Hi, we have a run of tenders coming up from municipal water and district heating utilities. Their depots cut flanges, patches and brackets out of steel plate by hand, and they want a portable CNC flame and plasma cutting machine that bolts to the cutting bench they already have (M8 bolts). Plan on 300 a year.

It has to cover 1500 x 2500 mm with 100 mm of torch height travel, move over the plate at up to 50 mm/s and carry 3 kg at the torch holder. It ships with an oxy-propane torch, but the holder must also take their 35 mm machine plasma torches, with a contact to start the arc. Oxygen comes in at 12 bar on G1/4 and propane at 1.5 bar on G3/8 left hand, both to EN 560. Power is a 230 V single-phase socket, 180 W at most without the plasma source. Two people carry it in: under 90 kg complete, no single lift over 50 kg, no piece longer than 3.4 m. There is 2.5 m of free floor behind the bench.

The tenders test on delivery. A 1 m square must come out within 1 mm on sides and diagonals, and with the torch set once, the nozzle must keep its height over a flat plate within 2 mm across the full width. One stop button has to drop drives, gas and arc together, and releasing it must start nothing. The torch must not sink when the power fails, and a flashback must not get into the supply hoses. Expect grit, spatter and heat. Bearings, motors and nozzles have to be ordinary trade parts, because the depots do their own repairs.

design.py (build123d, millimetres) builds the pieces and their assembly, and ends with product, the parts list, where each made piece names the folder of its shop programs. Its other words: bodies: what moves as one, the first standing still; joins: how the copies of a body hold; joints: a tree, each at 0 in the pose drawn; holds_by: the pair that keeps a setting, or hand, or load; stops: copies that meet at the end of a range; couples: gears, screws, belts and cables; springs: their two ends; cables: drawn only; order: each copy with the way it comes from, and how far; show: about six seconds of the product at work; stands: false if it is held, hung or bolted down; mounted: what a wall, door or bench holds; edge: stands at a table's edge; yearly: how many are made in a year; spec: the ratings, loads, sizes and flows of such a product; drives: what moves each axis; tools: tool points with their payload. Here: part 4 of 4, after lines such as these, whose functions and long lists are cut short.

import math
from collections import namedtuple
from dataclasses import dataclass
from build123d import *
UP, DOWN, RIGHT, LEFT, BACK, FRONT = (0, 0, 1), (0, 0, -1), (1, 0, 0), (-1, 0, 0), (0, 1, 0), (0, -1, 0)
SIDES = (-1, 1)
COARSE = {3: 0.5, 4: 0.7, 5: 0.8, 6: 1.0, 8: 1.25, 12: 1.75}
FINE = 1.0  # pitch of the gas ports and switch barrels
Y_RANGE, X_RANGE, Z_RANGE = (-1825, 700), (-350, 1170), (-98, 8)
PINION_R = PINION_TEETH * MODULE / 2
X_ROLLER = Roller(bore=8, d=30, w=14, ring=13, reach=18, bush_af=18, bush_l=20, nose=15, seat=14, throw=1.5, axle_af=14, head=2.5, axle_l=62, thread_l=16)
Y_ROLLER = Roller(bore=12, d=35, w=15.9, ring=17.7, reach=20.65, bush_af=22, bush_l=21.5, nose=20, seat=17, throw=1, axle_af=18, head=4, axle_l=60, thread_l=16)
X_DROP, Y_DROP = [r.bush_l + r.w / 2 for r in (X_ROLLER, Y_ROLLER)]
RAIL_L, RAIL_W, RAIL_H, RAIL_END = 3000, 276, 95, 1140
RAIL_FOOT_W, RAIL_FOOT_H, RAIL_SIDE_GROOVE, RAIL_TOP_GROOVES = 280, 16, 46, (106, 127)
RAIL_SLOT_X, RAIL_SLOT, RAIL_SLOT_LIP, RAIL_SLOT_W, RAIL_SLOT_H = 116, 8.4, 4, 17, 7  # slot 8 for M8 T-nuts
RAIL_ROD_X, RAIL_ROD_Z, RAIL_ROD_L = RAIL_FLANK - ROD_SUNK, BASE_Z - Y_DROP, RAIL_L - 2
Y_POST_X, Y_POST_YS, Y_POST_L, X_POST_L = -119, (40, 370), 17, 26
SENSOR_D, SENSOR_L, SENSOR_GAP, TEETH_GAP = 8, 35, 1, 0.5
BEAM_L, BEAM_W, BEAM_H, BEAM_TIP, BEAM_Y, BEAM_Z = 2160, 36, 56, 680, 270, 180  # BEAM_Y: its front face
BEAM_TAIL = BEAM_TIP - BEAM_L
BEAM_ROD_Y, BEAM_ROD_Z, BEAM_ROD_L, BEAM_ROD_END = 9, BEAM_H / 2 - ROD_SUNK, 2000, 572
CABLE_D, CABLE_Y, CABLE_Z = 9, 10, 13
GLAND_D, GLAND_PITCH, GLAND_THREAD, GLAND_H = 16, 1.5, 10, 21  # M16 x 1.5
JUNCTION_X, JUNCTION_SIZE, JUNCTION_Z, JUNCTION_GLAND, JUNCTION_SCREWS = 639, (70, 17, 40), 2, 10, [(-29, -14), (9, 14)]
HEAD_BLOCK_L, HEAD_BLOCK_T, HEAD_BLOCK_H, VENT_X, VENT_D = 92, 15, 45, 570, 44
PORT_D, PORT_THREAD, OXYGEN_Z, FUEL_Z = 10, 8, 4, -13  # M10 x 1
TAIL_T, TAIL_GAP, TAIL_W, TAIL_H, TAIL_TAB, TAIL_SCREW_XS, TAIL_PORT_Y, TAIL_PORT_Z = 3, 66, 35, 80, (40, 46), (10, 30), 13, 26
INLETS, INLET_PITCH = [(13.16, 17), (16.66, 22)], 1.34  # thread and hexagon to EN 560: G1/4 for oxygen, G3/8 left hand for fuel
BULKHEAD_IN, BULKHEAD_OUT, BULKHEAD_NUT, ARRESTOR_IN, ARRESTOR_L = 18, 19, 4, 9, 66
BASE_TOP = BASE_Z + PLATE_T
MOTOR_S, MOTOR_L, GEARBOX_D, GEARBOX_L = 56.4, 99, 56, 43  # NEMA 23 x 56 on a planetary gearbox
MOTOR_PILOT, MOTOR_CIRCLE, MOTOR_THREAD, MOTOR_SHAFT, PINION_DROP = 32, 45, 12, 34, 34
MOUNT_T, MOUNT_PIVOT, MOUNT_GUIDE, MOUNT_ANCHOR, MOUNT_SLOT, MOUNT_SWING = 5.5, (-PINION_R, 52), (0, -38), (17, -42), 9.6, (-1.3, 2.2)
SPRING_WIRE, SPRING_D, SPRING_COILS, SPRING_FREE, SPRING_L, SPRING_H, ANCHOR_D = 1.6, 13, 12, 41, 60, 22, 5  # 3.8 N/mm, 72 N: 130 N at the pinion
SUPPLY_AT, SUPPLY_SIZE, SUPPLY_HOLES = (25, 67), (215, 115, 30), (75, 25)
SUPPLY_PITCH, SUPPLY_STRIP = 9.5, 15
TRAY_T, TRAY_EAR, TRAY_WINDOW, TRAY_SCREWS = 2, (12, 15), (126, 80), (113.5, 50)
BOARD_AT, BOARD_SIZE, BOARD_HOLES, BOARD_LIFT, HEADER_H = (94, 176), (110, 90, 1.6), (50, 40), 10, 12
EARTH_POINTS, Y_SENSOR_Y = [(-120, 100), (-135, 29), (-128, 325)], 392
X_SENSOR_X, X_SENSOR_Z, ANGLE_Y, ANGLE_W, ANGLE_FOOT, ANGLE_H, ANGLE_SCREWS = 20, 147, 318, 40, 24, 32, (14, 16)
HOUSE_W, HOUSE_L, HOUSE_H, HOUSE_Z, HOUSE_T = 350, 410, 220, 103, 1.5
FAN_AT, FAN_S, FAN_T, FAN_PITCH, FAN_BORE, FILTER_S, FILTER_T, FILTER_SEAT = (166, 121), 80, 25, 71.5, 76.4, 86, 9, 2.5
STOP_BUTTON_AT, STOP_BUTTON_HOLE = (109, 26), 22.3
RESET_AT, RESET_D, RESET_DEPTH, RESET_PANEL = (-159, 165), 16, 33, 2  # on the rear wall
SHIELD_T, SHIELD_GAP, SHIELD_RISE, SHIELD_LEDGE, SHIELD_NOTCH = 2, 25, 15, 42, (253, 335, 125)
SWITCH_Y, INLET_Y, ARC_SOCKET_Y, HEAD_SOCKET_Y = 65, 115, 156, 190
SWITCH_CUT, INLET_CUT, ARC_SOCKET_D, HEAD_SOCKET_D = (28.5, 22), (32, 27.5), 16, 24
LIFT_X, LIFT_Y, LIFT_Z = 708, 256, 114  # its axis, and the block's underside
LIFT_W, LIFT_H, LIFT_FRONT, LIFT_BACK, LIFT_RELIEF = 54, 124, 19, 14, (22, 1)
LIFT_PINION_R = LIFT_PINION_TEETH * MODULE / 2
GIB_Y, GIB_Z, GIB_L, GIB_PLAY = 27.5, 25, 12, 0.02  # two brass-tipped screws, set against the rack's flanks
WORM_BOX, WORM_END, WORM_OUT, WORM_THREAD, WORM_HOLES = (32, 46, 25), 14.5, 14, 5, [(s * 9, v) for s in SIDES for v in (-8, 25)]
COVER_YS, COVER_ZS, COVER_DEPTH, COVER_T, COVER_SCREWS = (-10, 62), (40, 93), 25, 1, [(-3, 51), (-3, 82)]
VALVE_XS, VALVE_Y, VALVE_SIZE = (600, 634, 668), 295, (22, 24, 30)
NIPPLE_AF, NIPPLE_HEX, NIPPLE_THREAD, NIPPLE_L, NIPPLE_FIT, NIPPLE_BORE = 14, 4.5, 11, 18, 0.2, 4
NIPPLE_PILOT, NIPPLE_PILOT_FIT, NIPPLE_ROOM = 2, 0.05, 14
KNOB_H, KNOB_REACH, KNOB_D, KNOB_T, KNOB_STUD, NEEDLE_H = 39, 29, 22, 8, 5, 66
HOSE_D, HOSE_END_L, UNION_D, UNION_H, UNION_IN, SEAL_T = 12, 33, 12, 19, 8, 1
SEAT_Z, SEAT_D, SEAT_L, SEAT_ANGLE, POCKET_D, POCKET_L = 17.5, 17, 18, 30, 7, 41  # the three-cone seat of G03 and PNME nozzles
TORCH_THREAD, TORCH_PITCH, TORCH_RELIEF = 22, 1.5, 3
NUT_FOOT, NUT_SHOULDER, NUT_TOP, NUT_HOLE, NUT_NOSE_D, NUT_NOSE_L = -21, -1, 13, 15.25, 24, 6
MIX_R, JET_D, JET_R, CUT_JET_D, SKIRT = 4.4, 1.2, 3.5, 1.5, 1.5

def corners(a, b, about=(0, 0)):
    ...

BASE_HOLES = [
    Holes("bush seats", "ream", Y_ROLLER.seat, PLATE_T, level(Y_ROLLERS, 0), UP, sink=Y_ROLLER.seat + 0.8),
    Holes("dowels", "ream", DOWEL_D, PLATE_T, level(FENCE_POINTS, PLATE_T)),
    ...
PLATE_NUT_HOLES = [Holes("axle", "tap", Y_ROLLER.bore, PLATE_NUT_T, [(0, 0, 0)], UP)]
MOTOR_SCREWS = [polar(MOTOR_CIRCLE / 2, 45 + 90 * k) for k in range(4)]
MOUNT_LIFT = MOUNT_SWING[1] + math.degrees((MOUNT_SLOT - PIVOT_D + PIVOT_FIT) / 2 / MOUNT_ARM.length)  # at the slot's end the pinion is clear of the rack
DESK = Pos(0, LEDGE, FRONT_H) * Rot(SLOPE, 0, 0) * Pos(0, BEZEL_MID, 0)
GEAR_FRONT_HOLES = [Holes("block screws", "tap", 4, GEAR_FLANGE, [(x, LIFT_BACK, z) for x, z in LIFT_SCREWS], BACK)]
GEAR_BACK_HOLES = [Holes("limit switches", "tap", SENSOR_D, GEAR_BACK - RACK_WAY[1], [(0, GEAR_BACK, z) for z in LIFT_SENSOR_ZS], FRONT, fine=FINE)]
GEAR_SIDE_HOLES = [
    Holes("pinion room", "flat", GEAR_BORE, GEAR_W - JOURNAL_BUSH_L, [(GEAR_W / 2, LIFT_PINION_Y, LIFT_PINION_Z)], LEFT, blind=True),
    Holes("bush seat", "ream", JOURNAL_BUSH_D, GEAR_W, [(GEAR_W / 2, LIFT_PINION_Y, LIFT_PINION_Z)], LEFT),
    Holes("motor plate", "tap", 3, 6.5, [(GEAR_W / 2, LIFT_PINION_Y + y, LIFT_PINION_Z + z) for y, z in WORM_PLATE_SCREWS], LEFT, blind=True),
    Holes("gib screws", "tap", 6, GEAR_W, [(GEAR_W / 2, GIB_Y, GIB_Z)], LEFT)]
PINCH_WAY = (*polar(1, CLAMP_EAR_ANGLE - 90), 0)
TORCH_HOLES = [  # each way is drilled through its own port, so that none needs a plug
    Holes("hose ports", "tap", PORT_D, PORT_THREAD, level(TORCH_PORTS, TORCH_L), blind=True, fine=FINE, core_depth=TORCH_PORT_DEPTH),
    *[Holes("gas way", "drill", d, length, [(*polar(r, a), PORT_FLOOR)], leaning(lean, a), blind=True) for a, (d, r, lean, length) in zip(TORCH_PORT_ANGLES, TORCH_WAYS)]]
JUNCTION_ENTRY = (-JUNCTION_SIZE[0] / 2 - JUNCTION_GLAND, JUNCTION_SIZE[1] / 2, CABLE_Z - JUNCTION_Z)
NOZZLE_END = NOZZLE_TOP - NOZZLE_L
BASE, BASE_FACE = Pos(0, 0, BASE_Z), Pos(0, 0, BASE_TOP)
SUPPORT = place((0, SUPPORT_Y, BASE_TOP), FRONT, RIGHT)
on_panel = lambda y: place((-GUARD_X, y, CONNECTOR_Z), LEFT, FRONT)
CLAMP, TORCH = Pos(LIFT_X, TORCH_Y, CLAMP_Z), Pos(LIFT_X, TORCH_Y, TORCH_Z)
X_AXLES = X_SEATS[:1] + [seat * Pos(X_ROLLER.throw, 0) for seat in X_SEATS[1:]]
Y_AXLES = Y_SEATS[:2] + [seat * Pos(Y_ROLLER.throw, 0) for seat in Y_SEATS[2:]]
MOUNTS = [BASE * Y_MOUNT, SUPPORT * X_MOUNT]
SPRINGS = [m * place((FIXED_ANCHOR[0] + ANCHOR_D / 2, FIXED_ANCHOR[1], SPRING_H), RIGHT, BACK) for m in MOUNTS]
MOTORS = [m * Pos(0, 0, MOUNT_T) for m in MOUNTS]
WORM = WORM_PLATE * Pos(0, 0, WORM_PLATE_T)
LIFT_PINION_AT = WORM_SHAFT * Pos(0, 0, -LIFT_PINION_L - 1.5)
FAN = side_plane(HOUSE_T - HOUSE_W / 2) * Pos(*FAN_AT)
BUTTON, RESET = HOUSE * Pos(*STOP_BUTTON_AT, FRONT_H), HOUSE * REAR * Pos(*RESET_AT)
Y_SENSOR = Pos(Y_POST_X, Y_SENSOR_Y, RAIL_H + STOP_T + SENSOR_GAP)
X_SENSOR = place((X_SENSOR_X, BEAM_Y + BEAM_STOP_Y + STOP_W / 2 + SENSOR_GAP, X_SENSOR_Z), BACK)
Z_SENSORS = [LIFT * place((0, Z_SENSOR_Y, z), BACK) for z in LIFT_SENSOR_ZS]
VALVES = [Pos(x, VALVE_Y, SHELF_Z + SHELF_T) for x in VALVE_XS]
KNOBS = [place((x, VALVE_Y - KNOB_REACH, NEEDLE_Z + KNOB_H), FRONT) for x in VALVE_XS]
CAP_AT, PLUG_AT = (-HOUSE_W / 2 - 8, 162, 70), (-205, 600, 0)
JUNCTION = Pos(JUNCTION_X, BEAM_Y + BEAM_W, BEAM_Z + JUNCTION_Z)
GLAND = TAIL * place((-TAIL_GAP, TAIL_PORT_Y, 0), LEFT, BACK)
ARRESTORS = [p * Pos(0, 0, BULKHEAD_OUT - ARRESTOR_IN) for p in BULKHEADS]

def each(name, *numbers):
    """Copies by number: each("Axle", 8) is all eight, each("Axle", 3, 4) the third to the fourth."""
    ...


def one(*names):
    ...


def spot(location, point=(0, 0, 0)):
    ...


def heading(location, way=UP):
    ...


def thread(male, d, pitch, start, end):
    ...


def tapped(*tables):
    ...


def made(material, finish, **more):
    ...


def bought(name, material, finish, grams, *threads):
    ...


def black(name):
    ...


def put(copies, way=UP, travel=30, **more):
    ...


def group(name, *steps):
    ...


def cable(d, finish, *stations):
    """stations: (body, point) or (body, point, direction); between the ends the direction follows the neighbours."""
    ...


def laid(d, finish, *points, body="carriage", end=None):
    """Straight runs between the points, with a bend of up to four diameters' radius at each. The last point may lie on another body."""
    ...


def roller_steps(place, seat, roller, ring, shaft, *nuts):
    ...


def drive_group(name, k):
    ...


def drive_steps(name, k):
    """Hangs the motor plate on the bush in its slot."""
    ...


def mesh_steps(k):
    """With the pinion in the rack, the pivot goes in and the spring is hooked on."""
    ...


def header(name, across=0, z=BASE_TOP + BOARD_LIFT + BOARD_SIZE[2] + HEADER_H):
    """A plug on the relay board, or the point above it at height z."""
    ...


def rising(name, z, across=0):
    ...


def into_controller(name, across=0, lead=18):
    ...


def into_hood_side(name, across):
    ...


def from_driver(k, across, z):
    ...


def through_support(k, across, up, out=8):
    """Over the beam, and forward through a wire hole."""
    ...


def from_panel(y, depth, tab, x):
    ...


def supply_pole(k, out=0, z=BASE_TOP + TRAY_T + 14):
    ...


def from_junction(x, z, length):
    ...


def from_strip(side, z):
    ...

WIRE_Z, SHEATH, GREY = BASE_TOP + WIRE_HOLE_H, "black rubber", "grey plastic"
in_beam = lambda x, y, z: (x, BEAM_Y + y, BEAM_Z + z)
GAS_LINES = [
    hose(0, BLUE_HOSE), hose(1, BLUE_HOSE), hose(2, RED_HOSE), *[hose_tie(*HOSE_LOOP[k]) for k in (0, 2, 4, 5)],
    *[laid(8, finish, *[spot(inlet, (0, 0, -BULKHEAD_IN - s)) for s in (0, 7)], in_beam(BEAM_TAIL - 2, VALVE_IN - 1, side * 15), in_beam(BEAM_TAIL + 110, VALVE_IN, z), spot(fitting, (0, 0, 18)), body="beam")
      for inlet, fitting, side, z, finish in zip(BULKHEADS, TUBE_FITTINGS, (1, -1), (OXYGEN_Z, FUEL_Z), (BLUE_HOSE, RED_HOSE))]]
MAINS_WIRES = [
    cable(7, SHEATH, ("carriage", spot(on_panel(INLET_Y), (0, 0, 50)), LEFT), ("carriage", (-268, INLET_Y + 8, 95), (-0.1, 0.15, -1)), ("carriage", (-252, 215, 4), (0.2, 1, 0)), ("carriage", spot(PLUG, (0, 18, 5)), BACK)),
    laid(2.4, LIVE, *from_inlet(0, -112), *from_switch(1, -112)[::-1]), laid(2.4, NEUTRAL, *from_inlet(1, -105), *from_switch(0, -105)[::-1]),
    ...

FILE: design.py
CARRIAGE_LEADS = [
    *[laid(3, finish, supply_pole(k, -SUPPLY_STRIP / 2, BASE_TOP + TRAY_T + 17), supply_pole(k, -SUPPLY_STRIP / 2, 168), (header("supply", across)[0], supply_pole(k)[1], 168), *rising("supply", 168, across)[::-1])
      for k, across, finish in ((7, -2.54, "red plastic"), (4, 2.54, "black plastic"))],
    laid(5, GREY, *rising("stop", 178), (*STOP_BUTTON_AT, 178), spot(BUTTON, (0, 0, -47))),
    laid(4, GREY, *rising("reset", 180), (31, 221, 202), *through_support(2, 5, 0, 19)[::-1], (50, 300, 268), *[spot(RESET, (0, 0, -RESET_DEPTH - s)) for s in (25, 0)]),
    *[laid(1.6, finish, *rising("fan", 218 + s, 2.54 * s), *[spot(FAN, (-38, s, FAN_T + out)) for out in (25, 0)]) for s, finish in zip(SIDES, ("red plastic", "black plastic"))],
    laid(4, GREY, *rising("arc", 206), (-135, header("arc")[1], 206), *from_panel(ARC_SOCKET_Y, 14, (0, 0), -140)[::-1]),
    laid(4, GREY, *rising("controller", 175), *into_controller("power", lead=30)), laid(5, GREY, *rising("commands", 170), *into_controller("outputs", lead=16)),
    laid(4, GREY, *rising("halt", 170), *into_controller("inputs", 8, 18)),
    laid(6, GREY, *rising("head", 194), (25, 138, 194), (-120, 138, 194), *from_panel(HEAD_SOCKET_Y, 14, (3, -3), -125)[::-1]),
    laid(4, GREY, *from_panel(HEAD_SOCKET_Y, 14, (-5, 4), -138), (-138, 209, 193), *into_controller("inputs", -8, 20)),
    laid(5, GREY, *from_driver(0, 34, WIRE_Z + 24), (91, 312, WIRE_Z + 24), *through_support(3, -5, 0, 20), *rising("drivers", 180, -5)[::-1]),
    laid(5, GREY, *from_driver(1, 34, WIRE_Z), *through_support(3, 5, 0, 20), *rising("drivers", 180, 5)[::-1]),
    laid(5, GREY, *from_driver(0, -26, WIRE_Z + 3), *through_support(1, -4, 3), *into_hood_side("motors", -4)),
    laid(5, GREY, *from_driver(1, -26, WIRE_Z + 12), (-14, 310, WIRE_Z + 12), *through_support(1, 4, 3), *into_hood_side("motors", 4)),
    laid(5, SHEATH, *from_driver(0, 18, WIRE_Z + 15), (-78, 310, WIRE_Z + 15), *through_support(0, 0, 0), *[spot(MOTORS[0], (0, MOTOR_S / 2 + s, MOTOR_L - 8)) for s in (9, 0)], end="Y mount"),
    laid(5, SHEATH, *from_driver(1, 18, WIRE_Z), *through_support(1, 0, -5), (-18, 208, 201), *[spot(MOTORS[1], (-MOTOR_S / 2 - s, -18, MOTOR_L - 8)) for s in (16.5, 0)], end="X mount"),
    laid(3, SHEATH, spot(Y_SENSOR, (0, 0, SENSOR_L)), (Y_POST_X, Y_SENSOR_Y, WIRE_Z + 36), (24, 310, WIRE_Z + 36), *through_support(2, -1, 4), *into_hood_side("inputs", -1)),
    laid(3, SHEATH, *[spot(X_SENSOR, (0, 0, SENSOR_L + s)) for s in (0, 14)], (X_SENSOR_X, 355, WIRE_Z - 15), (X_SENSOR_X, 295, WIRE_Z - 15), *through_support(2, -5, -2), *into_hood_side("inputs", -6)),
    cable(2, "nickel", ("carriage", spot(on_panel(ARC_SOCKET_Y), (0, -ARC_SOCKET_D / 2, 8)), DOWN), ("carriage", spot(Pos(*CAP_AT), (-5, 0, 12)), DOWN))]  # the dust cap's chain
HEAD_LEADS = [
    cable(CABLE_D, SHEATH, ("carriage", spot(on_panel(HEAD_SOCKET_Y), (0, 0, 62)), LEFT), ("carriage", (-276, HEAD_SOCKET_Y + 4, 95), (-0.2, 0.1, -1)), ("carriage", (-305, 290, 5), (-0.35, 1, 0)),
          ("carriage", (-790, 716, 5), LEFT), ("beam", (BEAM_TAIL - 130, 690, 5), (-1, -0.1, 0)), ("beam", (BEAM_TAIL - 300, 500, 5), FRONT), ("beam", (BEAM_TAIL - 255, 320, 110), (0.3, -0.5, 0.8)),
          ("beam", spot(GLAND, (0, 0, ARRESTOR_L + 10)), RIGHT), ("beam", in_beam(BEAM_TAIL + 10, TAIL_PORT_Y, 0), RIGHT), ("beam", in_beam(BEAM_TAIL + 90, TAIL_PORT_Y, CABLE_Z - 1), RIGHT),
          ("beam", in_beam(BEAM_TAIL + 150, CABLE_Y, CABLE_Z), RIGHT), ("beam", in_beam(VENT_X - 44, CABLE_Y, CABLE_Z), RIGHT), ("beam", spot(JUNCTION, JUNCTION_ENTRY), RIGHT),
          ("beam", Vector(spot(JUNCTION, JUNCTION_ENTRY)) + Vector(JUNCTION_GLAND, 0, 0), RIGHT)),
    *[laid(4.5, SHEATH, *from_junction(13 * k - 28, 12, 56), *[spot(p, (0, VALVE_SIZE[1] / 2 + 53 + s, VALVE_SIZE[2] + 26)) for s in (19, 0)], body="beam") for k, p in enumerate(VALVES)],
    *[laid(3, SHEATH, *from_junction(x, -10, 32), spot(p, (0, 0, SENSOR_L + 18)), spot(p, (0, 0, SENSOR_L)), body="beam") for x, p in zip((10, 25), Z_SENSORS)],
    laid(5, SHEATH, *from_junction(25, 12, 20), (687, 340, 225), (687, 314, 300), (686, 270, 336), (698, 234, 352), (733, 234, 352), (746, 248, 290), *from_strip(-1, 236)[::-1], body="beam"),
    laid(4, SHEATH, *from_strip(1, 220), (750, 280, 262), (768, 298, 246), *[spot(WORM, (0, 42, WORM_BOX[2] / 2 + s)) for s in (27, 12.2)], body="beam")]

STEPPER = "NEMA 23 stepper motor 56 x 56, 1.2 N m, 2.8 A, on a planetary gearbox 56, 5 : 1, 12 mm keyed shaft, 400 N radial load"
ROLLER, RAIL_ROLLER = "U-groove track roller bearing SG25-2RS, 8 x 30 x 14, for a 10 mm rod", "profiled track roller bearing LFR5201-10-2RS, 12 x 35 x 15.9, for a 10 mm rod"
RESET_BUTTON, GIB_SCREW = "panel push button 16 mm, momentary, flush, 3 A", "set screw with brass tip M6 x 12, socket 3"
WORM_MOTOR = "worm gear motor 24 V 30 rpm, 0.5 N m, 46 x 32, shaft 6 mm, 0.65 A stalled, self-locking, with suppression capacitors"
CONTROLLER, STOP_BUTTON = "CNC cutting controller, 7 inch screen, keypad, USB, stop input, 24 V 15 W, with its four D-sub plugs", "emergency stop button 22 mm, 38 mm head, twist release, 2 NC"
SOLENOID = "gas solenoid valve 2/2, M10 x 1, 24 V 4.8 W, closed at rest, cleaned for oxygen"
OXYGEN_VALVE, FUEL_VALVE = "oxygen needle valve M10 x 1 taper to M12 x 1.25, with packing gland", "fuel gas needle valve M10 x 1 taper to M12 x 1.25 left hand, with packing gland"
FAN_NAME, SWITCH = "axial fan 80 x 80 x 25, 24 V 2.4 W, 64 m3/h", "lit rocker switch 31 x 25, 2-pole, 16 A, 230 V"
SENSOR, STUD = "inductive proximity switch M8 x 1, 24 V, 2 mm", thread(True, PORT_D, FINE, 0, 1 - PORT_THREAD)
VALVE_UNION, TORCH_UNION, UNION_NUT = *[thread(True, UNION_D, 1.25, top - UNION_IN - run_out, top) for top, run_out in ((NEEDLE_H, 2), (UNION_H, 1))], thread(False, UNION_D, 1.25, 0, UNION_IN)
KNOB_THREAD = thread(True, 4, COARSE[4], KNOB_T, KNOB_T + KNOB_STUD)
INLET_THREADS = [thread(True, d, INLET_PITCH, 0, BULKHEAD_OUT) for d, _ in INLETS]
INLET_NUTS = [thread(False, d, INLET_PITCH, 0, BULKHEAD_NUT) for d, _ in INLETS]
ARRESTOR_NUTS = [thread(False, d, INLET_PITCH, 0, ARRESTOR_IN) for d, _ in INLETS]  # their free ends have the same thread, for the supply hoses
AL, PROFILE, MILD, TURNING, ROD_STEEL = "aluminium 6061-T6", "aluminium 6063-T6", "mild steel S235", "free-cutting steel 11SMnPb30", "hardened shaft steel"
YELLOW, BRIGHT, ZINC, BLACK = "#f0cf3c paint", "aluminium", "zinc steel", "blackened steel"

MADE = {
    "Rail": made(PROFILE, "#787977 anodised aluminium"), "Rail rod": made(ROD_STEEL, "ground steel"), "End plate": made(MILD, "black paint"),
    "Rail rack": made("steel C45", BLACK),
    "Beam rack": made("steel C45", BLACK), "Stop block": made(MILD, BLACK), "Base plate": made(AL, BRIGHT, threads=tapped(BASE_HOLES)), "Beam support": made(AL, BRIGHT),
    **{name: made(TURNING, BLACK) for name in ("Plain bush", "Eccentric bush", "Rail bush", "Rail eccentric")},
    **{name: made("alloy steel 42CrMo4", BLACK, threads=[thread(True, r.bore, COARSE[r.bore], r.axle_l - r.thread_l, r.axle_l)]) for name, r in (("Axle", X_ROLLER), ("Rail axle", Y_ROLLER))},
    "Plate nut": made(MILD, ZINC, threads=tapped(PLATE_NUT_HOLES)), "Pivot bush": made("brass C360", "brass"), "Mesh spring": made("spring steel", ZINC),
    "Motor plate": made(MILD, ZINC), "Pinion": made("steel C45", BLACK), "Rail post": made(TURNING, ZINC), "Beam post": made(TURNING, ZINC), "Buffer sleeve": made("rubber NBR", "black rubber"),
    "Switch bracket": made("steel DC01", ZINC), "Relay board": made("FR4", "green plastic"), "Wheel guard": made("steel DC01", BLACK), "Slotted wheel guard": made("steel DC01", BLACK), "Connector panel": made("steel DC01", BLACK),
    "Housing wrap": made("steel DC01", YELLOW), "Left wall": made("steel DC01", YELLOW), "Right wall": made("steel DC01", YELLOW), "Heat shield": made("steel DC01", "#8c8768 zinc steel"),
    "Beam": made(PROFILE, BRIGHT), "Beam rod": made(ROD_STEEL, "ground steel"), "Head block": made("brass C360", "brass"), "Tail bracket": made(MILD, ZINC), "Head bracket": made(AL, BRIGHT),
    "Valve shelf": made(MILD, YELLOW), "Valve nipple": made("brass C360", "brass", threads=[thread(True, PORT_D, FINE, NIPPLE_PILOT + 2, NIPPLE_THREAD)]),
    "Lifter block": made(PROFILE, BRIGHT), "Gear housing": made(AL, BRIGHT, threads=tapped(GEAR_FRONT_HOLES, GEAR_BACK_HOLES, GEAR_SIDE_HOLES)), "Lifter pinion": made("steel C45", BLACK), "Motor cover": made("steel DC01", "black paint"),
    "Lifter shaft": made(ROD_STEEL, "ground steel"), "Shaft support": made(PROFILE, BRIGHT), "Lifter rack": made("steel C45", BLACK), "Lifter stop": made(MILD, ZINC),
    "Clamp hub": made(TURNING, BLACK), "Torch clamp": made(AL, BRIGHT), "Torch sleeve": made(AL, BRIGHT),
    "Torch body": made("brass C360", "brass", threads=[thread(False, TORCH_THREAD, TORCH_PITCH, 0, SEAT_Z - TORCH_RELIEF), *tapped(TORCH_HOLES)]),
    "Nozzle nut": made("brass C360", "brass", threads=[thread(True, TORCH_THREAD, TORCH_PITCH, NUT_SHOULDER + TORCH_RELIEF, NUT_TOP)]),
    "Supply tray": made("steel DC01", ZINC), "Rear cover": made("steel DC01", YELLOW), "Lifter motor plate": made(MILD, ZINC)}

BOUGHT = {
    "Bench nut": bought("T-slot nut, slot 8, M8", "steel", ZINC, 17, thread(False, 8, COARSE[8], 0.1 - RAIL_SLOT_LIP, RAIL_SLOT_H - 0.5)),
    "Rack screw": black("ISO7380 M5x20"), "End screw": black("ISO4762 M6x16"), "Rail stop screw": black("ISO10642 M4x12"), "Beam stop screw": black("ISO10642 M4x10"),
    "Wire bush": bought("flanged plain bush 18 x 20 x 17, flange 26, plastic", "PA6", "dark grey plastic", 2), "Dowel": {"bought": "ISO2338 5x20"}, "Support screw": black("ISO4762 M6x25"),
    "Track roller": bought(ROLLER, "bearing steel", "ground steel", 45), "Roller inner ring": bought(ROLLER, "bearing steel", "ground steel", 9),
    "Rail roller": bought(RAIL_ROLLER, "bearing steel", "ground steel", 64), "Rail roller inner ring": bought(RAIL_ROLLER, "bearing steel", "ground steel", 16),
    "Axle washer": bought("heavy washer DIN 7349, 8.4 x 21 x 4", "steel", ZINC, 9), "Axle nut": {"bought": "ISO7040 M8"},
    "Stepper motor": bought(STEPPER, "laminated steel", "black paint", 1350, *[thread(False, 4, COARSE[4], (x, y, 0), (x, y, MOTOR_THREAD)) for x, y in MOTOR_SCREWS]),
    "Stepper rotor": bought(STEPPER, "steel", "ground steel", 200), "Pinion key": bought("parallel key DIN6885 A 4 x 4 x 20, steel C45", "steel C45", "bright steel", 2.4),
    **{name: bought(f"spring anchor M5 with eye, {eye} high", "steel", ZINC, grams, thread(True, 5, COARSE[5], 0, 0.5 - MOUNT_T)) for name, eye, grams in (("Fixed anchor", SPRING_H, 6), ("Plate anchor", SPRING_H - MOUNT_T, 5))},
    "Motor screw, thread lock": black("ISO10642 M4x16"), "Pivot screw, thread lock": black("ISO4762 M5x16"), "Pinion set screw, thread lock": black("ISO4026 M4x5"), "Post screw": black("ISO4762 M6x20"),
    "Home switch": bought(SENSOR, "brass", "nickel", 12, thread(True, SENSOR_D, FINE, 0, SENSOR_L - 5)), "Limit switch": bought(SENSOR, "brass", "nickel", 12, thread(True, SENSOR_D, FINE, 0, SENSOR_L - 5)),
    "Switch nut": {"bought": "ISO4035 M8x1"}, "Switch bracket screw": black("ISO4762 M4x12"),
    "Power supply": bought("enclosed power supply 230 V to 24 V 200 W, 8.8 A, 215 x 115 x 30", "aluminium", BRIGHT, 660, *[thread(False, 4, COARSE[4], (x, y, 0), (x, y, 5)) for x, y in corners(*SUPPLY_HOLES)]),
    "Supply screw": {"bought": "ISO7380 M4x6"}, "Tray screw": black("ISO4762 M4x12"), "Stepper driver": bought("stepper driver DM542, 24 V, 4.2 A, 118 x 76 x 34", "aluminium", "black paint", 280), "Driver screw": black("ISO4762 M4x12"),
    "Board standoff": bought("hexagon standoff M3 x 10, male-female", "brass", "brass", 2, thread(True, 3, COARSE[3], 0, -6), thread(False, 3, COARSE[3], BOARD_LIFT, BOARD_LIFT - 7)),
    "Board screw": {"bought": "ISO7380 M3x6"}, "Earth terminal": bought("ring terminal M4, 1.5 mm2", "copper", "tin", 1), "Earth screw": {"bought": "ISO7380 M4x8"},
    "Serrated washer": bought("serrated lock washer DIN 6798 A, 4.3 x 8 x 0.5", "spring steel", ZINC, 0.14), "Earth stud": {"bought": "STUD M4x10"}, "Earth nut": {"bought": "ISO10511 M4"},
    "Rear clinch nut": {"bought": "CLINCH M4"}, "Rear cover screw": {"bought": "ISO7380 M4x8"},
    "Guard clinch nut": {"bought": "CLINCH M4"}, "Guard screw": black("ISO4762 M4x12"),
    "Mains switch": bought(SWITCH, "PA66", "black plastic", 11), "Mains rocker": bought(SWITCH, "PC", "#19b562 plastic", 4),
    "Mains inlet": bought("IEC appliance inlet C14, 230 V, with 3.15 A slow fuse and line filter, snap-in", "PA6", "black plastic", 55),
    "Cord connector": bought("IEC connector C13 of the mains cord, 10 A", "PVC", "black plastic", 30),
    "Mains plug": bought("mains plug, 3 pins, 10 A, 250 V, moulded on the cord", "PVC", "black plastic", 40),
    "Arc socket": bought("aviation socket GX16, 4 pins, 5 A", "zinc", "nickel", 12, thread(True, ARC_SOCKET_D, FINE, 0, -14)),
    "Arc socket nut": bought("panel nut M16 x 1", "brass", "nickel", 2, thread(False, ARC_SOCKET_D, FINE, 0, 3)),
    "Head socket": bought("aviation socket WS24, square flange, 12 pins, 5 A", "zinc", "nickel", 36, thread(True, HEAD_SOCKET_D, FINE, 3, 13)), "Socket clinch nut": {"bought": "CLINCH M3"}, "Socket screw": {"bought": "ISO7380 M3x8"},
    "Head plug": bought("aviation plug WS24, 12 contacts, 5 A, with cable clamp", "zinc", "nickel", 60, thread(False, HEAD_SOCKET_D, FINE, 4, 13)),
    "Socket cap": bought("dust cap GX16 on a chain", "zinc", "dark grey paint", 8), "Housing screw": {"bought": "ISO7380 M4x8"},
    "Controller": bought(CONTROLLER, "steel", "#222226 paint", 1300), "Controller screen": bought(CONTROLLER, "glass", "#66737d plastic", 160), "Controller keys": bought(CONTROLLER, "PET", "#d4d7dc plastic", 12),
    "Controller plug": bought(CONTROLLER, "ABS", "grey plastic", 22),
    "Reset body": bought(RESET_BUTTON, "stainless steel 304", "stainless steel", 13.7, thread(True, RESET_D, FINE, 0, -15)), "Reset button": bought(RESET_BUTTON, "stainless steel 304", "stainless steel", 2.3),
    "Reset nut": bought(RESET_BUTTON, "brass", "nickel", 2.4, thread(False, RESET_D, FINE, -RESET_PANEL, -RESET_PANEL - 3)),
    "Desk clinch nut": {"bought": "CLINCH M3"}, "Controller screw": black("ISO10642 M3x10"),
    "Emergency stop body": bought(STOP_BUTTON, "zinc", "chrome", 25, thread(True, 22, 1.5, -0.5, -13)), "Emergency stop button": bought(STOP_BUTTON, "PA6", "#e0392f plastic", 14),
    "Emergency stop ring": bought(STOP_BUTTON, "PA6", "grey plastic", 4, thread(False, 22, 1.5, -HOUSE_T, -HOUSE_T - 6)), "Emergency stop contacts": bought(STOP_BUTTON, "PA6", "grey plastic", 28),
    "Fan": bought(FAN_NAME, "PBT", "black plastic", 44), "Fan rotor": bought(FAN_NAME, "PBT", "dark grey plastic", 30), "Fan filter": bought("fan filter guard 80, with mat", "ABS", "black plastic", 22),
    "Fan screw": {"bought": "ISO7380 M4x35"}, "Fan nut": {"bought": "ISO10511 M4"},
    "Shield spacer": bought("round standoff M4 x 25, tapped through", "steel", ZINC, 7, thread(False, 4, COARSE[4], 0, SHIELD_GAP)),
    "Spacer screw": {"bought": "ISO7380 M4x8"}, "Shield screw": {"bought": "ISO7380 M4x8"}, "Tail screw, thread lock": black("ISO7380 M4x6"),
    # The taper studs of the fittings and needle valves, and the valve nipples, are set with an oxygen-safe thread sealant; the torch's unions seal on copper rings.
    "Tube fitting": bought("hose fitting M10 x 1 taper with clamp nut, for 8 x 5 gas hose, 20 bar", "brass", "nickel", 10, STUD),
    "Oxygen inlet": bought("bulkhead union G1/4, EN 560, with clamp nut for 8 x 5 gas hose, 20 bar", "brass", "brass", 40, INLET_THREADS[0]),
    "Fuel inlet": bought("bulkhead union G3/8 left hand, EN 560, with clamp nut for 8 x 5 gas hose, 20 bar", "brass", "brass", 60, INLET_THREADS[1]),
    "Oxygen inlet nut": bought("pipe lock nut G1/4", "brass", "brass", 4, INLET_NUTS[0]), "Fuel inlet nut": bought("pipe lock nut G3/8 left hand", "brass", "brass", 7, INLET_NUTS[1]),
    "Oxygen arrestor": bought("oxygen flashback arrestor with check valve, G1/4, EN 560", "brass", "brass", 110, ARRESTOR_NUTS[0]),
    "Fuel arrestor": bought("fuel gas flashback arrestor with check valve, G3/8 left hand, EN 560", "brass", "brass", 125, ARRESTOR_NUTS[1]),
    "Cable gland": bought("brass cable gland M16 x 1.5, long thread, cable 5 to 9 mm, IP68", "brass", "nickel", 30, thread(True, GLAND_D, GLAND_PITCH, 0, -GLAND_THREAD)),
    "Gland nut": bought("lock nut M16 x 1.5", "brass", "nickel", 3, thread(False, GLAND_D, GLAND_PITCH, 0, 3)),
    "Junction box": bought("junction box 70 x 40 x 17, IP65, with a cable gland and 6 sealed outlets, 12 terminals, 4 A", "PA6", "black plastic", 45), "Junction screw": black("ISO4762 M3x20"),
    "Terminal strip": bought("terminal strip, 2 poles, 6 A", "PA66", "black plastic", 5), "Strip screw": black("ISO4762 M3x20"),
    "Head dowel": {"bought": "ISO2338 4x10"}, "Bracket screw": black("ISO4762 M5x12"), "Lifter screw": black("ISO4762 M5x12"), "Shelf spacer": bought("spacer sleeve 4.3 x 8 x 5", "steel", BLACK, 1), "Shelf screw": black("ISO4762 M4x20"),
    "Nipple O-ring": {"bought": "ORING 7.5x1.5", "material": "rubber FKM"},
    "Solenoid valve": bought(SOLENOID, "aluminium", BRIGHT, 45, thread(False, PORT_D, FINE, 0, 9), thread(False, PORT_D, FINE, VALVE_SIZE[2], VALVE_SIZE[2] - 9)),
    "Solenoid coil": bought(SOLENOID, "PA6", "black plastic", 60), "Solenoid plug": bought(SOLENOID, "PA6", "#6f625c plastic", 18),
    "Oxygen valve": bought(OXYGEN_VALVE, "brass", "brass", 80, STUD, VALVE_UNION), "Oxygen knob": bought(OXYGEN_VALVE, "brass", "#2bb4d8 paint", 16, KNOB_THREAD),
    "Fuel valve": bought(FUEL_VALVE, "brass", "brass", 80, STUD, VALVE_UNION), "Fuel knob": bought(FUEL_VALVE, "brass", "#e0505a paint", 16, KNOB_THREAD), "Knob nut": {"bought": "ISO4032 M4", "finish": "brass"},
    "Oxygen hose end": bought("welding hose end, union nut M12 x 1.25 with tail and ferrule", "brass", "brass", 20, UNION_NUT),
    "Fuel hose end": bought("welding hose end, union nut M12 x 1.25 left hand with tail and ferrule", "brass", "brass", 20, UNION_NUT),
    "Ball bushing": bought("linear ball bush LM20UU-OP, open, 20 x 32 x 42", "bearing steel", "ground steel", 75), "Bushing set screw, thread lock": black("ISO4026 M4x10"), "Gear housing screw": black("ISO4762 M4x35"),
    "Sliding bushing": bought("linear plain bush, open, 20 x 32 x 42, aluminium shell with PTFE liner", "aluminium with PTFE lining", BRIGHT, 45), "Lifter rack screw, thread lock": black("ISO4762 M3x12"),
    "Gib screw, thread lock": bought(GIB_SCREW, "steel", BLACK, 1.6, thread(True, 6, COARSE[6], 1.4, GIB_L)), "Gib tip": bought(GIB_SCREW, "brass", "brass", 0.16),
    "Lifter motor": bought(WORM_MOTOR, "zinc", "black paint", 147, *[thread(False, 3, COARSE[3], (x, y, 0), (x, y, WORM_THREAD)) for x, y in WORM_HOLES]),
    "Lifter motor shaft": bought(WORM_MOTOR, "steel", "ground steel", 9),
    "Gearbox screw, thread lock": black("ISO10642 M3x6"), "Lifter plate screw": black("ISO4762 M3x8"), "Lifter set screw, thread lock": black("ISO4026 M3x4"),
    "Pinion bush": bought("sintered bronze bush 8 x 12 x 8", "sintered bronze", "brass", 3.3), "Torch set screw, thread lock": black("ISO4026 M4x10"),
    "Cover standoff": bought("hexagon standoff M3 x 25, male-female", "brass", "brass", 5, thread(True, 3, COARSE[3], 0, -6), thread(False, 3, COARSE[3], COVER_DEPTH, COVER_DEPTH - 7)),
    "Cover screw": black("ISO7380 M3x6"), "Shaft screw, thread lock": {"bought": "ISO4762 M4x30"}, "Swivel screw": black("ISO4762 M6x65"), "Pinch screw": black("ISO4762 M6x20"),
    "Nozzle": bought("three-cone nozzle-mix cutting nozzle for propane, 30 degree seat, short pattern, 1.5 mm cutting bore", "copper", "copper", 60),
    "Union seal": bought("flat sealing ring DIN 7603 10 x 13.5 x 1, copper, for M10", "copper", "copper", 0.55),
    "Oxygen union": bought("torch union with non-return valve for oxygen, M10 x 1 to M12 x 1.25", "brass", "brass", 18, STUD, TORCH_UNION),
    "Fuel union": bought("torch union with non-return valve for fuel gas, M10 x 1 to M12 x 1.25 left hand", "brass", "brass", 18, STUD, TORCH_UNION)}

ON_CARRIAGE = [
    *one("Base plate", "Beam support", "Beam post", "Switch bracket", "Power supply", "Relay board", "Connector panel", "Mains switch", "Mains inlet", "Mains plug",
         "Cord connector", "Arc socket", "Arc socket nut", "Head socket", "Head plug", "Socket cap", "Housing wrap", "Left wall", "Right wall", "Controller", "Controller screen", "Controller keys",
         "Emergency stop body", "Emergency stop ring", "Emergency stop contacts", "Fan", "Fan filter", "Heat shield", "Supply tray", "Rear cover", "Earth stud", "Earth nut",
         "Plain bush", "Wheel guard", "Slotted wheel guard", "Reset body", "Reset nut"),
    *[c for name, n in {"Dowel": 2, "Earth terminal": 4, "Earth screw": 3, "Serrated washer": 14, "Wire bush": 4, "Tray screw": 4, "Rear clinch nut": 4, "Rear cover screw": 4,
                        "Support screw": 6, "Eccentric bush": 3, "Roller inner ring": 4, "Axle": 4, "Axle washer": 4, "Axle nut": 4, "Rail bush": 2, "Rail eccentric": 2, "Rail roller inner ring": 4, "Rail axle": 4, "Plate nut": 4,
                        "Pivot bush": 4, "Pivot screw, thread lock": 4, "Fixed anchor": 2, "Mesh spring": 2, "Controller plug": 4, "Socket clinch nut": 4, "Socket screw": 4,
                        "Rail post": 2, "Buffer sleeve": 3, "Post screw": 3, "Home switch": 2, "Switch nut": 3, "Switch bracket screw": 2, "Supply screw": 4, "Stepper driver": 2,
                        "Driver screw": 4, "Board standoff": 4, "Board screw": 4, "Guard clinch nut": 4, "Guard screw": 10, "Housing screw": 4, "Desk clinch nut": 4, "Controller screw": 4,
                        "Fan screw": 4, "Fan nut": 4, "Shield spacer": 6, "Spacer screw": 6, "Shield screw": 6}.items() for c in each(name, n)]]
ON_BEAM = [
    *one("Beam", "Head block", "Tail bracket", "Cable gland", "Gland nut", "Junction box", "Terminal strip", "Strip screw", "Head bracket", "Valve shelf", "Lifter block", "Gear housing", "Lifter motor", "Motor cover",
         "Oxygen inlet", "Fuel inlet", "Oxygen inlet nut", "Fuel inlet nut", "Oxygen arrestor", "Fuel arrestor", "Fuel valve", "Fuel hose end", "Lifter motor plate", "Pinion bush", "Ball bushing", "Sliding bushing"),
    "Beam rack-1", *each("Rack screw", 23, 37), *each("Stop block", 3, 4), *each("Switch nut", 4, 5),
    *[c for name, n in {"Beam rod": 2, "Tube fitting": 2, "Tail screw, thread lock": 2, "Beam stop screw": 4, "Bracket screw": 2, "Lifter screw": 2, "Shelf spacer": 2, "Shelf screw": 2, "Valve nipple": 3, "Nipple O-ring": 3,
                        "Solenoid valve": 3, "Solenoid coil": 3, "Solenoid plug": 3, "Oxygen valve": 2, "Junction screw": 2, "Oxygen hose end": 2, "Bushing set screw, thread lock": 2, "Gear housing screw": 4,
                        "Gearbox screw, thread lock": 4, "Lifter plate screw": 4, "Cover standoff": 2, "Cover screw": 2, "Limit switch": 2, "Head dowel": 4, "Gib screw, thread lock": 2, "Gib tip": 2}.items() for c in each(name, n)]]
ON_TORCH = [*one("Lifter shaft", "Shaft support", "Lifter rack", "Clamp hub", "Swivel screw", "Torch clamp", "Pinch screw", "Torch sleeve", "Torch body", "Nozzle", "Nozzle nut"),
            *each("Lifter stop", 2), *each("Shaft screw, thread lock", 3), *each("Lifter rack screw, thread lock", 2), *each("Union seal", 3), *each("Oxygen union", 2), *each("Oxygen hose end", 3, 4), *one("Fuel union", "Torch set screw, thread lock"), "Fuel hose end-2"]
ON_MOUNTS = [[*[f"{name}-{k}" for name in ("Motor plate", "Stepper motor", "Plate anchor")], *each("Motor screw, thread lock", 4 * k - 3, 4 * k)] for k in (1, 2)]
ON_ROTORS = [[f"{name}-{k}" for name in ("Stepper rotor", "Pinion key", "Pinion", "Pinion set screw, thread lock")] for k in (1, 2)]
ROLLERS = {  # body: its place, axis, roller and rod
    **{f"rail roller {k}": (p * Pos(0, 0, -Y_DROP), "Y", f"Rail roller-{k}", f"Rail rod-{(k + 1) // 2}") for k, p in enumerate(Y_AXLES, 1)},
    **{f"beam roller {k}": (p * Pos(0, 0, -X_DROP), "X", f"Track roller-{k}", f"Beam rod-{(k + 1) // 2}") for k, p in enumerate(X_AXLES, 1)}}
Y_ROLLER_STEPS = [step for k, seat in enumerate([*each("Rail bush", 2), *each("Rail eccentric", 2)], 1)
                  for step in roller_steps(BASE, seat, *[f"{name}-{k}" for name in ("Rail roller", "Rail roller inner ring", "Rail axle", "Plate nut")])]
X_ROLLER_STEPS = [step for k, seat in enumerate(["Plain bush-1", *each("Eccentric bush", 3)], 1)
                  for step in roller_steps(SUPPORT, seat, *[f"{name}-{k}" for name in ("Track roller", "Roller inner ring", "Axle", "Axle washer", "Axle nut")])]
HAND_VALVES = {"cutting oxygen knob": ["Oxygen knob-1", "Oxygen valve-1"], "preheat oxygen knob": ["Oxygen knob-2", "Oxygen valve-2"], "fuel knob": ["Fuel knob-1", "Fuel valve-1"]}
DESK_OUT, DESK_IN = heading(DESK), heading(DESK, DOWN)
TIP = spot(TORCH, (0, 0, NOZZLE_END))

product = {
    "name": "Portable cantilever CNC flame and plasma cutting machine",
    "yearly": 300,
    "pieces": {**{name: {"folder": name.lower().replace(" ", "_"), **entry} for name, entry in MADE.items()}, **BOUGHT},
    "bodies": {
        "rail": ["Rail-1"], "carriage": ON_CARRIAGE, "beam": ON_BEAM, "torch": ON_TORCH,
        "Y mount": ON_MOUNTS[0], "X mount": ON_MOUNTS[1], "Y rotor": ON_ROTORS[0], "X rotor": ON_ROTORS[1],
        "Z rotor": one("Lifter motor shaft", "Lifter pinion", "Lifter set screw, thread lock"),
        **{name: [roller] for name, (_, _, roller, _) in ROLLERS.items()}, "fan": one("Fan rotor"), "stop button": one("Emergency stop button"), "reset button": one("Reset button"), "mains rocker": one("Mains rocker"),
        **{name: [knob, f"Knob nut-{k}"] for k, (name, (knob, _)) in enumerate(HAND_VALVES.items(), 1)}},
    "joins": [
        # The grooves hold the rods captive; toughened acrylic adhesive is run into the gap along their whole length, so that rod and profile bend as one.
        *[[c, "Rail-1", "glue"] for c in each("Rail rod", 2)], *[[c, "Beam-1", "glue"] for c in each("Beam rod", 2)],
        ["Buffer sleeve-1", "Rail post-1", "glue"], ["Buffer sleeve-2", "Rail post-2", "glue"], ["Buffer sleeve-3", "Beam post-1", "glue"],
        ["Left wall-1", "Housing wrap-1", "weld"], ["Right wall-1", "Housing wrap-1", "weld"],  # TIG stitches on the corners, dressed flush
        *[[c, "Wheel guard-1", "press"] for c in each("Guard clinch nut", 2)], *[[c, "Slotted wheel guard-1", "press"] for c in each("Guard clinch nut", 3, 4)],
        *[[c, "Connector panel-1", "press"] for c in each("Socket clinch nut", 4)], *[[c, "Housing wrap-1", "press"] for c in each("Desk clinch nut", 4)],
        *[[c, "Housing wrap-1", "press"] for c in (*each("Rear clinch nut", 4), "Earth stud-1")], *[[c, "Beam support-1", "glue"] for c in each("Wire bush", 4)],
        ["Mains switch-1", "Connector panel-1", "snap"], ["Mains inlet-1", "Connector panel-1", "snap"],
        ["Cord connector-1", "Mains inlet-1", "press"],  # it is only plugged in, and its contacts hold it
        *[[c, "Base plate-1", "press"] for c in each("Dowel", 2)], *[[c, "Beam-1", "press"] for c in each("Head dowel", 2)], *[[c, "Lifter block-1", "press"] for c in each("Head dowel", 3, 4)],
        ["Pinion bush-1", "Gear housing-1", "press"], ["Torch clamp-1", "Torch sleeve-1", "clamp"]],
    "joints": [
        {"name": "Y", "type": "slide", "on": "rail", "moves": "carriage", "at": [0, HOUSE_L / 2, RAIL_ROD_Z], "axis": list(BACK), "range": list(Y_RANGE)},
        {"name": "X", "type": "slide", "on": "carriage", "moves": "beam", "at": [0, BEAM_Y + BEAM_ROD_Y, BEAM_Z], "axis": list(RIGHT), "range": list(X_RANGE)},
        {"name": "Z", "type": "slide", "on": "beam", "moves": "torch", "at": [LIFT_X, LIFT_Y, LIFT_Z + LIFT_H / 2], "axis": list(UP), "range": list(Z_RANGE)},
        *[{"name": name, "type": "hinge", "on": "carriage", "moves": name, "at": spot(p, (*MOUNT_PIVOT, MOUNT_T / 2)), "axis": heading(p), "range": [0, round(MOUNT_LIFT, 1)]} for name, p in zip(("Y mount", "X mount"), MOUNTS)],
        *[{"name": name, "type": "hinge", "on": on, "moves": name, "at": spot(p), "axis": heading(p)} for name, on, p in (
            ("Y rotor", "Y mount", MOTORS[0]), ("X rotor", "X mount", MOTORS[1]), ("Z rotor", "beam", WORM), ("fan", "carriage", FAN * Pos(0, 0, 15)),
            *[(name, "carriage", p) for name, (p, *_) in ROLLERS.items()])],
        {"name": "reset button", "type": "slide", "on": "carriage", "moves": "reset button", "at": spot(RESET), "axis": list(FRONT), "range": [0, 2.5], "holds_by": one("Reset button", "Reset body")},
        {"name": "stop button", "type": "slide", "on": "carriage", "moves": "stop button", "at": spot(BUTTON, (0, 0, 8)), "axis": list(DOWN), "range": [0, 5], "holds_by": one("Emergency stop button", "Emergency stop body")},
        {"name": "mains rocker", "type": "hinge", "on": "carriage", "moves": "mains rocker", "at": spot(on_panel(SWITCH_Y)), "axis": list(UP), "range": [0, 14], "holds_by": one("Mains rocker", "Mains switch")},
        # Each spindle is a screw of some three turns inside its valve, held by the packing
        *[{"name": name, "type": "hinge", "on": "beam", "moves": name, "at": spot(p), "axis": list(BACK), "holds_by": unit} for p, (name, unit) in zip(KNOBS, HAND_VALVES.items())]],
    "stops": [
        {"joint": "Y", "at": Y_RANGE[0], "between": ["Buffer sleeve-1", "Stop block-1"]}, {"joint": "Y", "at": Y_RANGE[1], "between": ["Buffer sleeve-2", "Stop block-2"]},
        {"joint": "X", "at": X_RANGE[0], "between": ["Stop block-3", "Buffer sleeve-3"]}, {"joint": "X", "at": X_RANGE[1], "between": ["Stop block-4", "Buffer sleeve-3"]},
        {"joint": "Z", "at": Z_RANGE[0], "between": ["Lifter stop-2", "Gear housing-1"]}, {"joint": "Z", "at": Z_RANGE[1], "between": ["Lifter stop-1", "Gear housing-1"]}],
    "springs": [{"copy": f"Mesh spring-{k}", "from": ["carriage", spot(p)], "to": [name, spot(p, (0, 0, SPRING_L))]} for k, (name, p) in enumerate(zip(("Y mount", "X mount"), SPRINGS), 1)],
    "couples": [
        {"follows": "Y rotor", "drive": "Y", "ratio": math.degrees(1 / PINION_R), "between": ["Pinion-1", "Rail rack-1"]},
        {"follows": "X rotor", "drive": "X", "ratio": -math.degrees(1 / PINION_R), "between": ["Pinion-2", "Beam rack-1"]},
        {"follows": "Z rotor", "drive": "Z", "ratio": -math.degrees(1 / LIFT_PINION_R), "between": ["Lifter pinion-1", "Lifter rack-1"]},
        *[{"follows": name, "drive": axis, "between": [roller, track], "friction": True} for name, (_, axis, roller, track) in ROLLERS.items()]],
    # The drivers are set to 2 A, where the steppers hold 0.85 N m: half and 0.9 of that, through 5 : 1 at 95 %, on a 12 mm pitch radius. A full step is 0.075 mm.
    "drives": [  # the worm motor's 0.5 N m (0.95 stalled), and 28 rpm under the torch, on 8.5 mm
        {"joint": "Y", "by": ["Stepper motor-1", "Stepper rotor-1"], "rated": 165, "peak": 300, "speed": 50},
        {"joint": "X", "by": ["Stepper motor-2", "Stepper rotor-2"], "rated": 165, "peak": 300, "speed": 50},
        {"joint": "Z", "by": ["Lifter motor-1", "Lifter motor shaft-1"], "rated": 58, "peak": 110, "speed": 25}],
    "tools": [{"on": "Nozzle-1", "at": TIP, "payload_kg": 3}],
    # Supply rails
    #   230 V, 0.8 A: plug, inlet with its fuse and filter, 2-pole switch, power supply. Earth: inlet to base plate; from there, by a screw each, to the power supply
    #     and to the housing's stud. Serrated washers bond the connector panel and the rear cover. Rail and beam carry only 24 V.
    #   24 V, 8.8 A: power supply to the relay board and its 7.5 A fuse. It feeds the controller (0.6 A) and the fan (0.1 A).
    #   24 V behind the stop button, 0.15 A: the relay coils. Its two contacts each drop one of the force-guided relays K1 and K7, which lie in series and hold themselves.
    #     Released, it starts nothing: the reset button pulls in the start relay K8 through their back contacts (a welded one blocks it),
    #     and K8, which drops late, pulls both in again through a resistor that charges the drivers.
    #   24 V behind K1 and K7, 4.3 A: the two stepper drivers, the lifter and the gas.
    # Loads and inputs
    #   Y and X steppers, 2 A: a DM542 each (4.2 A), by 4 x 0.75 mm2; step and direction from the controller's motor socket.
    #   Lifter motor, 0.65 A at most: K4 and K5 reverse it and short it at rest; preheat solenoids, 0.4 A: K2; cutting oxygen solenoid, 0.2 A: K3.
    #     All by the head cable, 12 x 0.5 mm2, through the beam to the junction box.
    #   Arc start: dry contact of K6, to the arc socket. Home switches of Y and X, and the two lifter limits: the controller's input socket.
    #   Stop input: Q1 holds it low while the coils have their supply, by the halt lead. Open, it ends the program and clears the outputs; work goes on only with the start key.
    "cables": [*GAS_LINES, *MAINS_WIRES, *CARRIAGE_LEADS, *HEAD_LEADS],
    "order": [
        put("Rail-1"), put(each("Rail rod", 2), FRONT, RAIL_L + 10), put(each("Bench nut", 2), FRONT, 520), put(each("Bench nut", 3, 4), BACK, 520),
        put("Rail rack-1"), put(each("Rack screw", 22)),
        drive_group("X drive group", 2),
        group("upright", put("Beam support-1"), put(each("Wire bush", 4), FRONT), *X_ROLLER_STEPS),
        group("X home switch", put("Switch bracket-1"), put("Home switch-2", BACK), put("Switch nut-2", FRONT, 20), put("Switch nut-3", BACK)),
        group("left guard", put("Wheel guard-1"), put(each("Guard clinch nut", 2), RIGHT)), group("right guard", put("Slotted wheel guard-1"), put(each("Guard clinch nut", 3, 4), LEFT)),
        group("connectors", put("Connector panel-1"), put(each("Socket clinch nut", 4), RIGHT, 10), put(one("Mains switch", "Mains rocker"), LEFT), put("Mains inlet-1", LEFT, 55),
              put(one("Arc socket", "Head socket"), LEFT), put("Arc socket nut-1", RIGHT, 15), put(each("Socket screw", 4), LEFT)),
        group("supply", put("Supply tray-1"), put("Power supply-1"), put(each("Supply screw", 4), DOWN)),
        group("chassis",
              put("Base plate-1"), put(each("Dowel", 2)), put("@upright"), put(each("Support screw", 6), DOWN), *Y_ROLLER_STEPS,
              put(each("Rail post", 2), DOWN), put(each("Post screw", 2)), put(each("Buffer sleeve", 2), DOWN), put("Beam post-1"), put("Post screw-3", DOWN), put("Buffer sleeve-3"),
              put("Home switch-1"), put("Switch nut-1"), put("@X home switch"), put(each("Switch bracket screw", 2)),
              *drive_steps("X drive group", 2),
              put(each("Serrated washer", 3)), put(each("Earth terminal", 3)), put(each("Earth screw", 3)),
              put("@supply"), put(each("Tray screw", 4)), put(each("Stepper driver", 2)), put(each("Driver screw", 4)),
              put(each("Board standoff", 4)), put("Relay board-1"), put(each("Board screw", 4))),
        put("@chassis", BACK, RAIL_END + 20),
        put("@left guard", LEFT), put("@right guard", RIGHT), put(each("Guard screw", 8)), put("@connectors"), put(each("Serrated washer", 5, 6)), put(each("Guard screw", 9, 10)),
        put(each("Stop block", 2)), put(each("Rail stop screw", 4)), put("End plate-1", FRONT), put(each("End screw", 4), FRONT), put("End plate-2", BACK), put(each("End screw", 5, 8), BACK),
        drive_group("Y drive group", 1), *drive_steps("Y drive group", 1), *mesh_steps(1),
        group("housing",
              put("Housing wrap-1"), put("Left wall-1", LEFT), put("Right wall-1", RIGHT), put(each("Desk clinch nut", 4), DESK_IN), put(each("Rear clinch nut", 4), FRONT),
              put("Earth stud-1", BACK), put("Serrated washer-4", FRONT), put("Earth terminal-4", FRONT), put("Earth nut-1", FRONT),
              put(one("Emergency stop body", "Emergency stop button")), put("Emergency stop ring-1", DOWN), put("Emergency stop contacts-1", DOWN),
              put(one("Reset body", "Reset button"), BACK, 40), put("Reset nut-1", FRONT, 40),
              put(one("Fan", "Fan rotor"), RIGHT), put("Fan filter-1", LEFT), put(each("Fan screw", 4), LEFT, 45), put(each("Fan nut", 4), RIGHT),
              put(each("Shield spacer", 6), RIGHT), put(each("Spacer screw", 6), LEFT)),
        put("@housing", UP, 160), put(each("Serrated washer", 7, 8), LEFT), put(each("Housing screw", 2), LEFT), put(each("Serrated washer", 9, 10), RIGHT), put(each("Housing screw", 3, 4), RIGHT),

        group("cross beam",
              put("Beam-1"), put(each("Beam rod", 2), RIGHT, BEAM_TIP - BEAM_ROD_END + BEAM_ROD_L + 10), put("Beam rack-1", FRONT), put(each("Rack screw", 23, 37), FRONT),
              put("Junction box-1", BACK), put(each("Junction screw", 2), BACK), put(each("Head dowel", 2), FRONT), put("Head bracket-1", FRONT), put(each("Bracket screw", 2), FRONT)),
        put("@cross beam", RIGHT, HOUSE_W - BEAM_TAIL, aside={c: [0, 0, -2.15] for c in (*ON_MOUNTS[1], *ON_ROTORS[1])}), *mesh_steps(2),  # the X motor hangs low in its slot until the beam is in
        group("controller", put(one("Controller", "Controller screen", "Controller keys")), put(each("Controller plug", 4), DESK_IN, 15)),
        put("@controller", DESK_OUT, 100), put(each("Controller screw", 4), DESK_OUT), put("Rear cover-1", BACK), put(each("Serrated washer", 11, 14), BACK), put(each("Rear cover screw", 4), BACK),
        group("head block", put("Head block-1"), put(each("Tube fitting", 2), LEFT)),
        *[group(f"valve {k}", put([f"Solenoid {part}-{k}" for part in ("valve", "coil", "plug")]), put(unit), put(f"Knob nut-{k}", FRONT, 10)) for k, unit in enumerate(HAND_VALVES.values(), 1)],  # apart, where the knobs have room to swing
        group("valves", put("Valve shelf-1"), *[put(f"@valve {k}") for k in (1, 2, 3)], put(each("Valve nipple", 3), DOWN), put(each("Nipple O-ring", 3), DOWN, 10)),
        put("@head block", RIGHT, 120), put(each("Shelf spacer", 2)), put("@valves"), put(each("Shelf screw", 2), UP, 100),  # hoses first, through the beam and out at its tail
        group("tail", put("Tail bracket-1"), put("Cable gland-1", LEFT), put("Gland nut-1", RIGHT, 15), put(one("Oxygen inlet", "Fuel inlet"), RIGHT, 25), put(one("Oxygen inlet nut", "Fuel inlet nut"), LEFT),
              put(one("Oxygen arrestor", "Fuel arrestor"), LEFT)),
        put("@tail", LEFT, 50), put(each("Tail screw, thread lock", 2), BACK),
        put(each("Stop block", 3, 4), DOWN), put(each("Beam stop screw", 4), DOWN),
        group("slide", put("Shaft support-1"), put("Lifter rack-1", BACK), put(each("Lifter rack screw, thread lock", 2), FRONT),
              put("Lifter shaft-1", FRONT), put(each("Lifter stop", 2), BACK), put(each("Shaft screw, thread lock", 3), FRONT, 40)),
        group("lifter drive", put("Lifter motor plate-1"), put(one("Lifter motor", "Lifter motor shaft"), RIGHT), put(each("Gearbox screw, thread lock", 4), LEFT),
              put("Lifter pinion-1", LEFT), put("Lifter set screw, thread lock-1", heading(LIFT_PINION_AT, BACK), 10)),
        group("lifter",
              put("Lifter block-1"), put(each("Head dowel", 3, 4), LEFT), put("Ball bushing-1", DOWN, 50), put("Sliding bushing-1", UP, 50), put("@slide", UP, 180),
              put("Gear housing-1", BACK), put("Pinion bush-1", LEFT), put(each("Gear housing screw", 4), FRONT, 45), put(each("Limit switch", 2), BACK), put(each("Switch nut", 4, 5), BACK),
              put(each("Bushing set screw, thread lock", 2), RIGHT),  # both at 0.2 N m, once the gear housing ties the block's open back
              put(["Gib screw, thread lock-1", "Gib tip-1"], LEFT, 15), put(["Gib screw, thread lock-2", "Gib tip-2"], RIGHT, 15),
              put("@lifter drive", RIGHT, 40), put(each("Lifter plate screw", 4), RIGHT, 40), put("Terminal strip-1", RIGHT), put("Strip screw-1", RIGHT),
              put(each("Cover standoff", 2), RIGHT), put("Motor cover-1", RIGHT), put(each("Cover screw", 2), RIGHT)),
        put("@lifter", RIGHT), put(each("Lifter screw", 2), LEFT, 15),
        put("Clamp hub-1", FRONT), put("Torch clamp-1", FRONT), put("Swivel screw-1", BACK, 70),
        group("torch", put("Torch body-1"), put("Torch sleeve-1", DOWN, 75), put("Torch set screw, thread lock-1", BACK, 15),
              put("Nozzle-1", DOWN, 45), put("Nozzle nut-1", DOWN, 55), put(each("Union seal", 3)), put([*each("Oxygen union", 2), "Fuel union-1"])),
        put("@torch", UP, 85), put("Pinch screw-1", -Vector(PINCH_WAY)), put([*each("Oxygen hose end", 4), *each("Fuel hose end", 2)]),
        put("Heat shield-1", UP, 130), put(each("Shield screw", 6), RIGHT), put(one("Head plug", "Cord connector", "Mains plug", "Socket cap"), LEFT)],
    "show": [
        {"move": {"Z": -60, **{name: -180 for name in HAND_VALVES}}, "seconds": 0.9},
        {"move": {"X": 600}, "seconds": 1.1}, {"move": {"Y": -900}, "seconds": 1.3}, {"move": {"X": -250}, "seconds": 1.2}, {"move": {"X": 0, "Y": 0}, "seconds": 1.3},
        {"move": {"Z": 0, **{name: 0 for name in HAND_VALVES}}, "seconds": 0.7}],
    "stands": False,
    "mounted": ["Rail-1", *each("Bench nut", 4)],
    "edge": [1, 0, RAIL_FOOT_W / 2 + 10],
    "spec": {
        "grams": 67000,
        "volts": 230, "watts": 180,
        "mates": [["Oxygen arrestor-1", "G1/4"], ["Fuel arrestor-1", "G3/8"]],
        "flows": [{"of": gas, "bar": bar, "in": spot(inlet, (0, 0, ARRESTOR_L - 2)), "out": spot(TORCH, (r, 0, NOZZLE_END + SKIRT + 1)), "bore": 1}
                  for gas, bar, inlet, r in (("oxygen", 12, ARRESTORS[0], 0), ("propane", 1.5, ARRESTORS[1], JET_R))]},
}
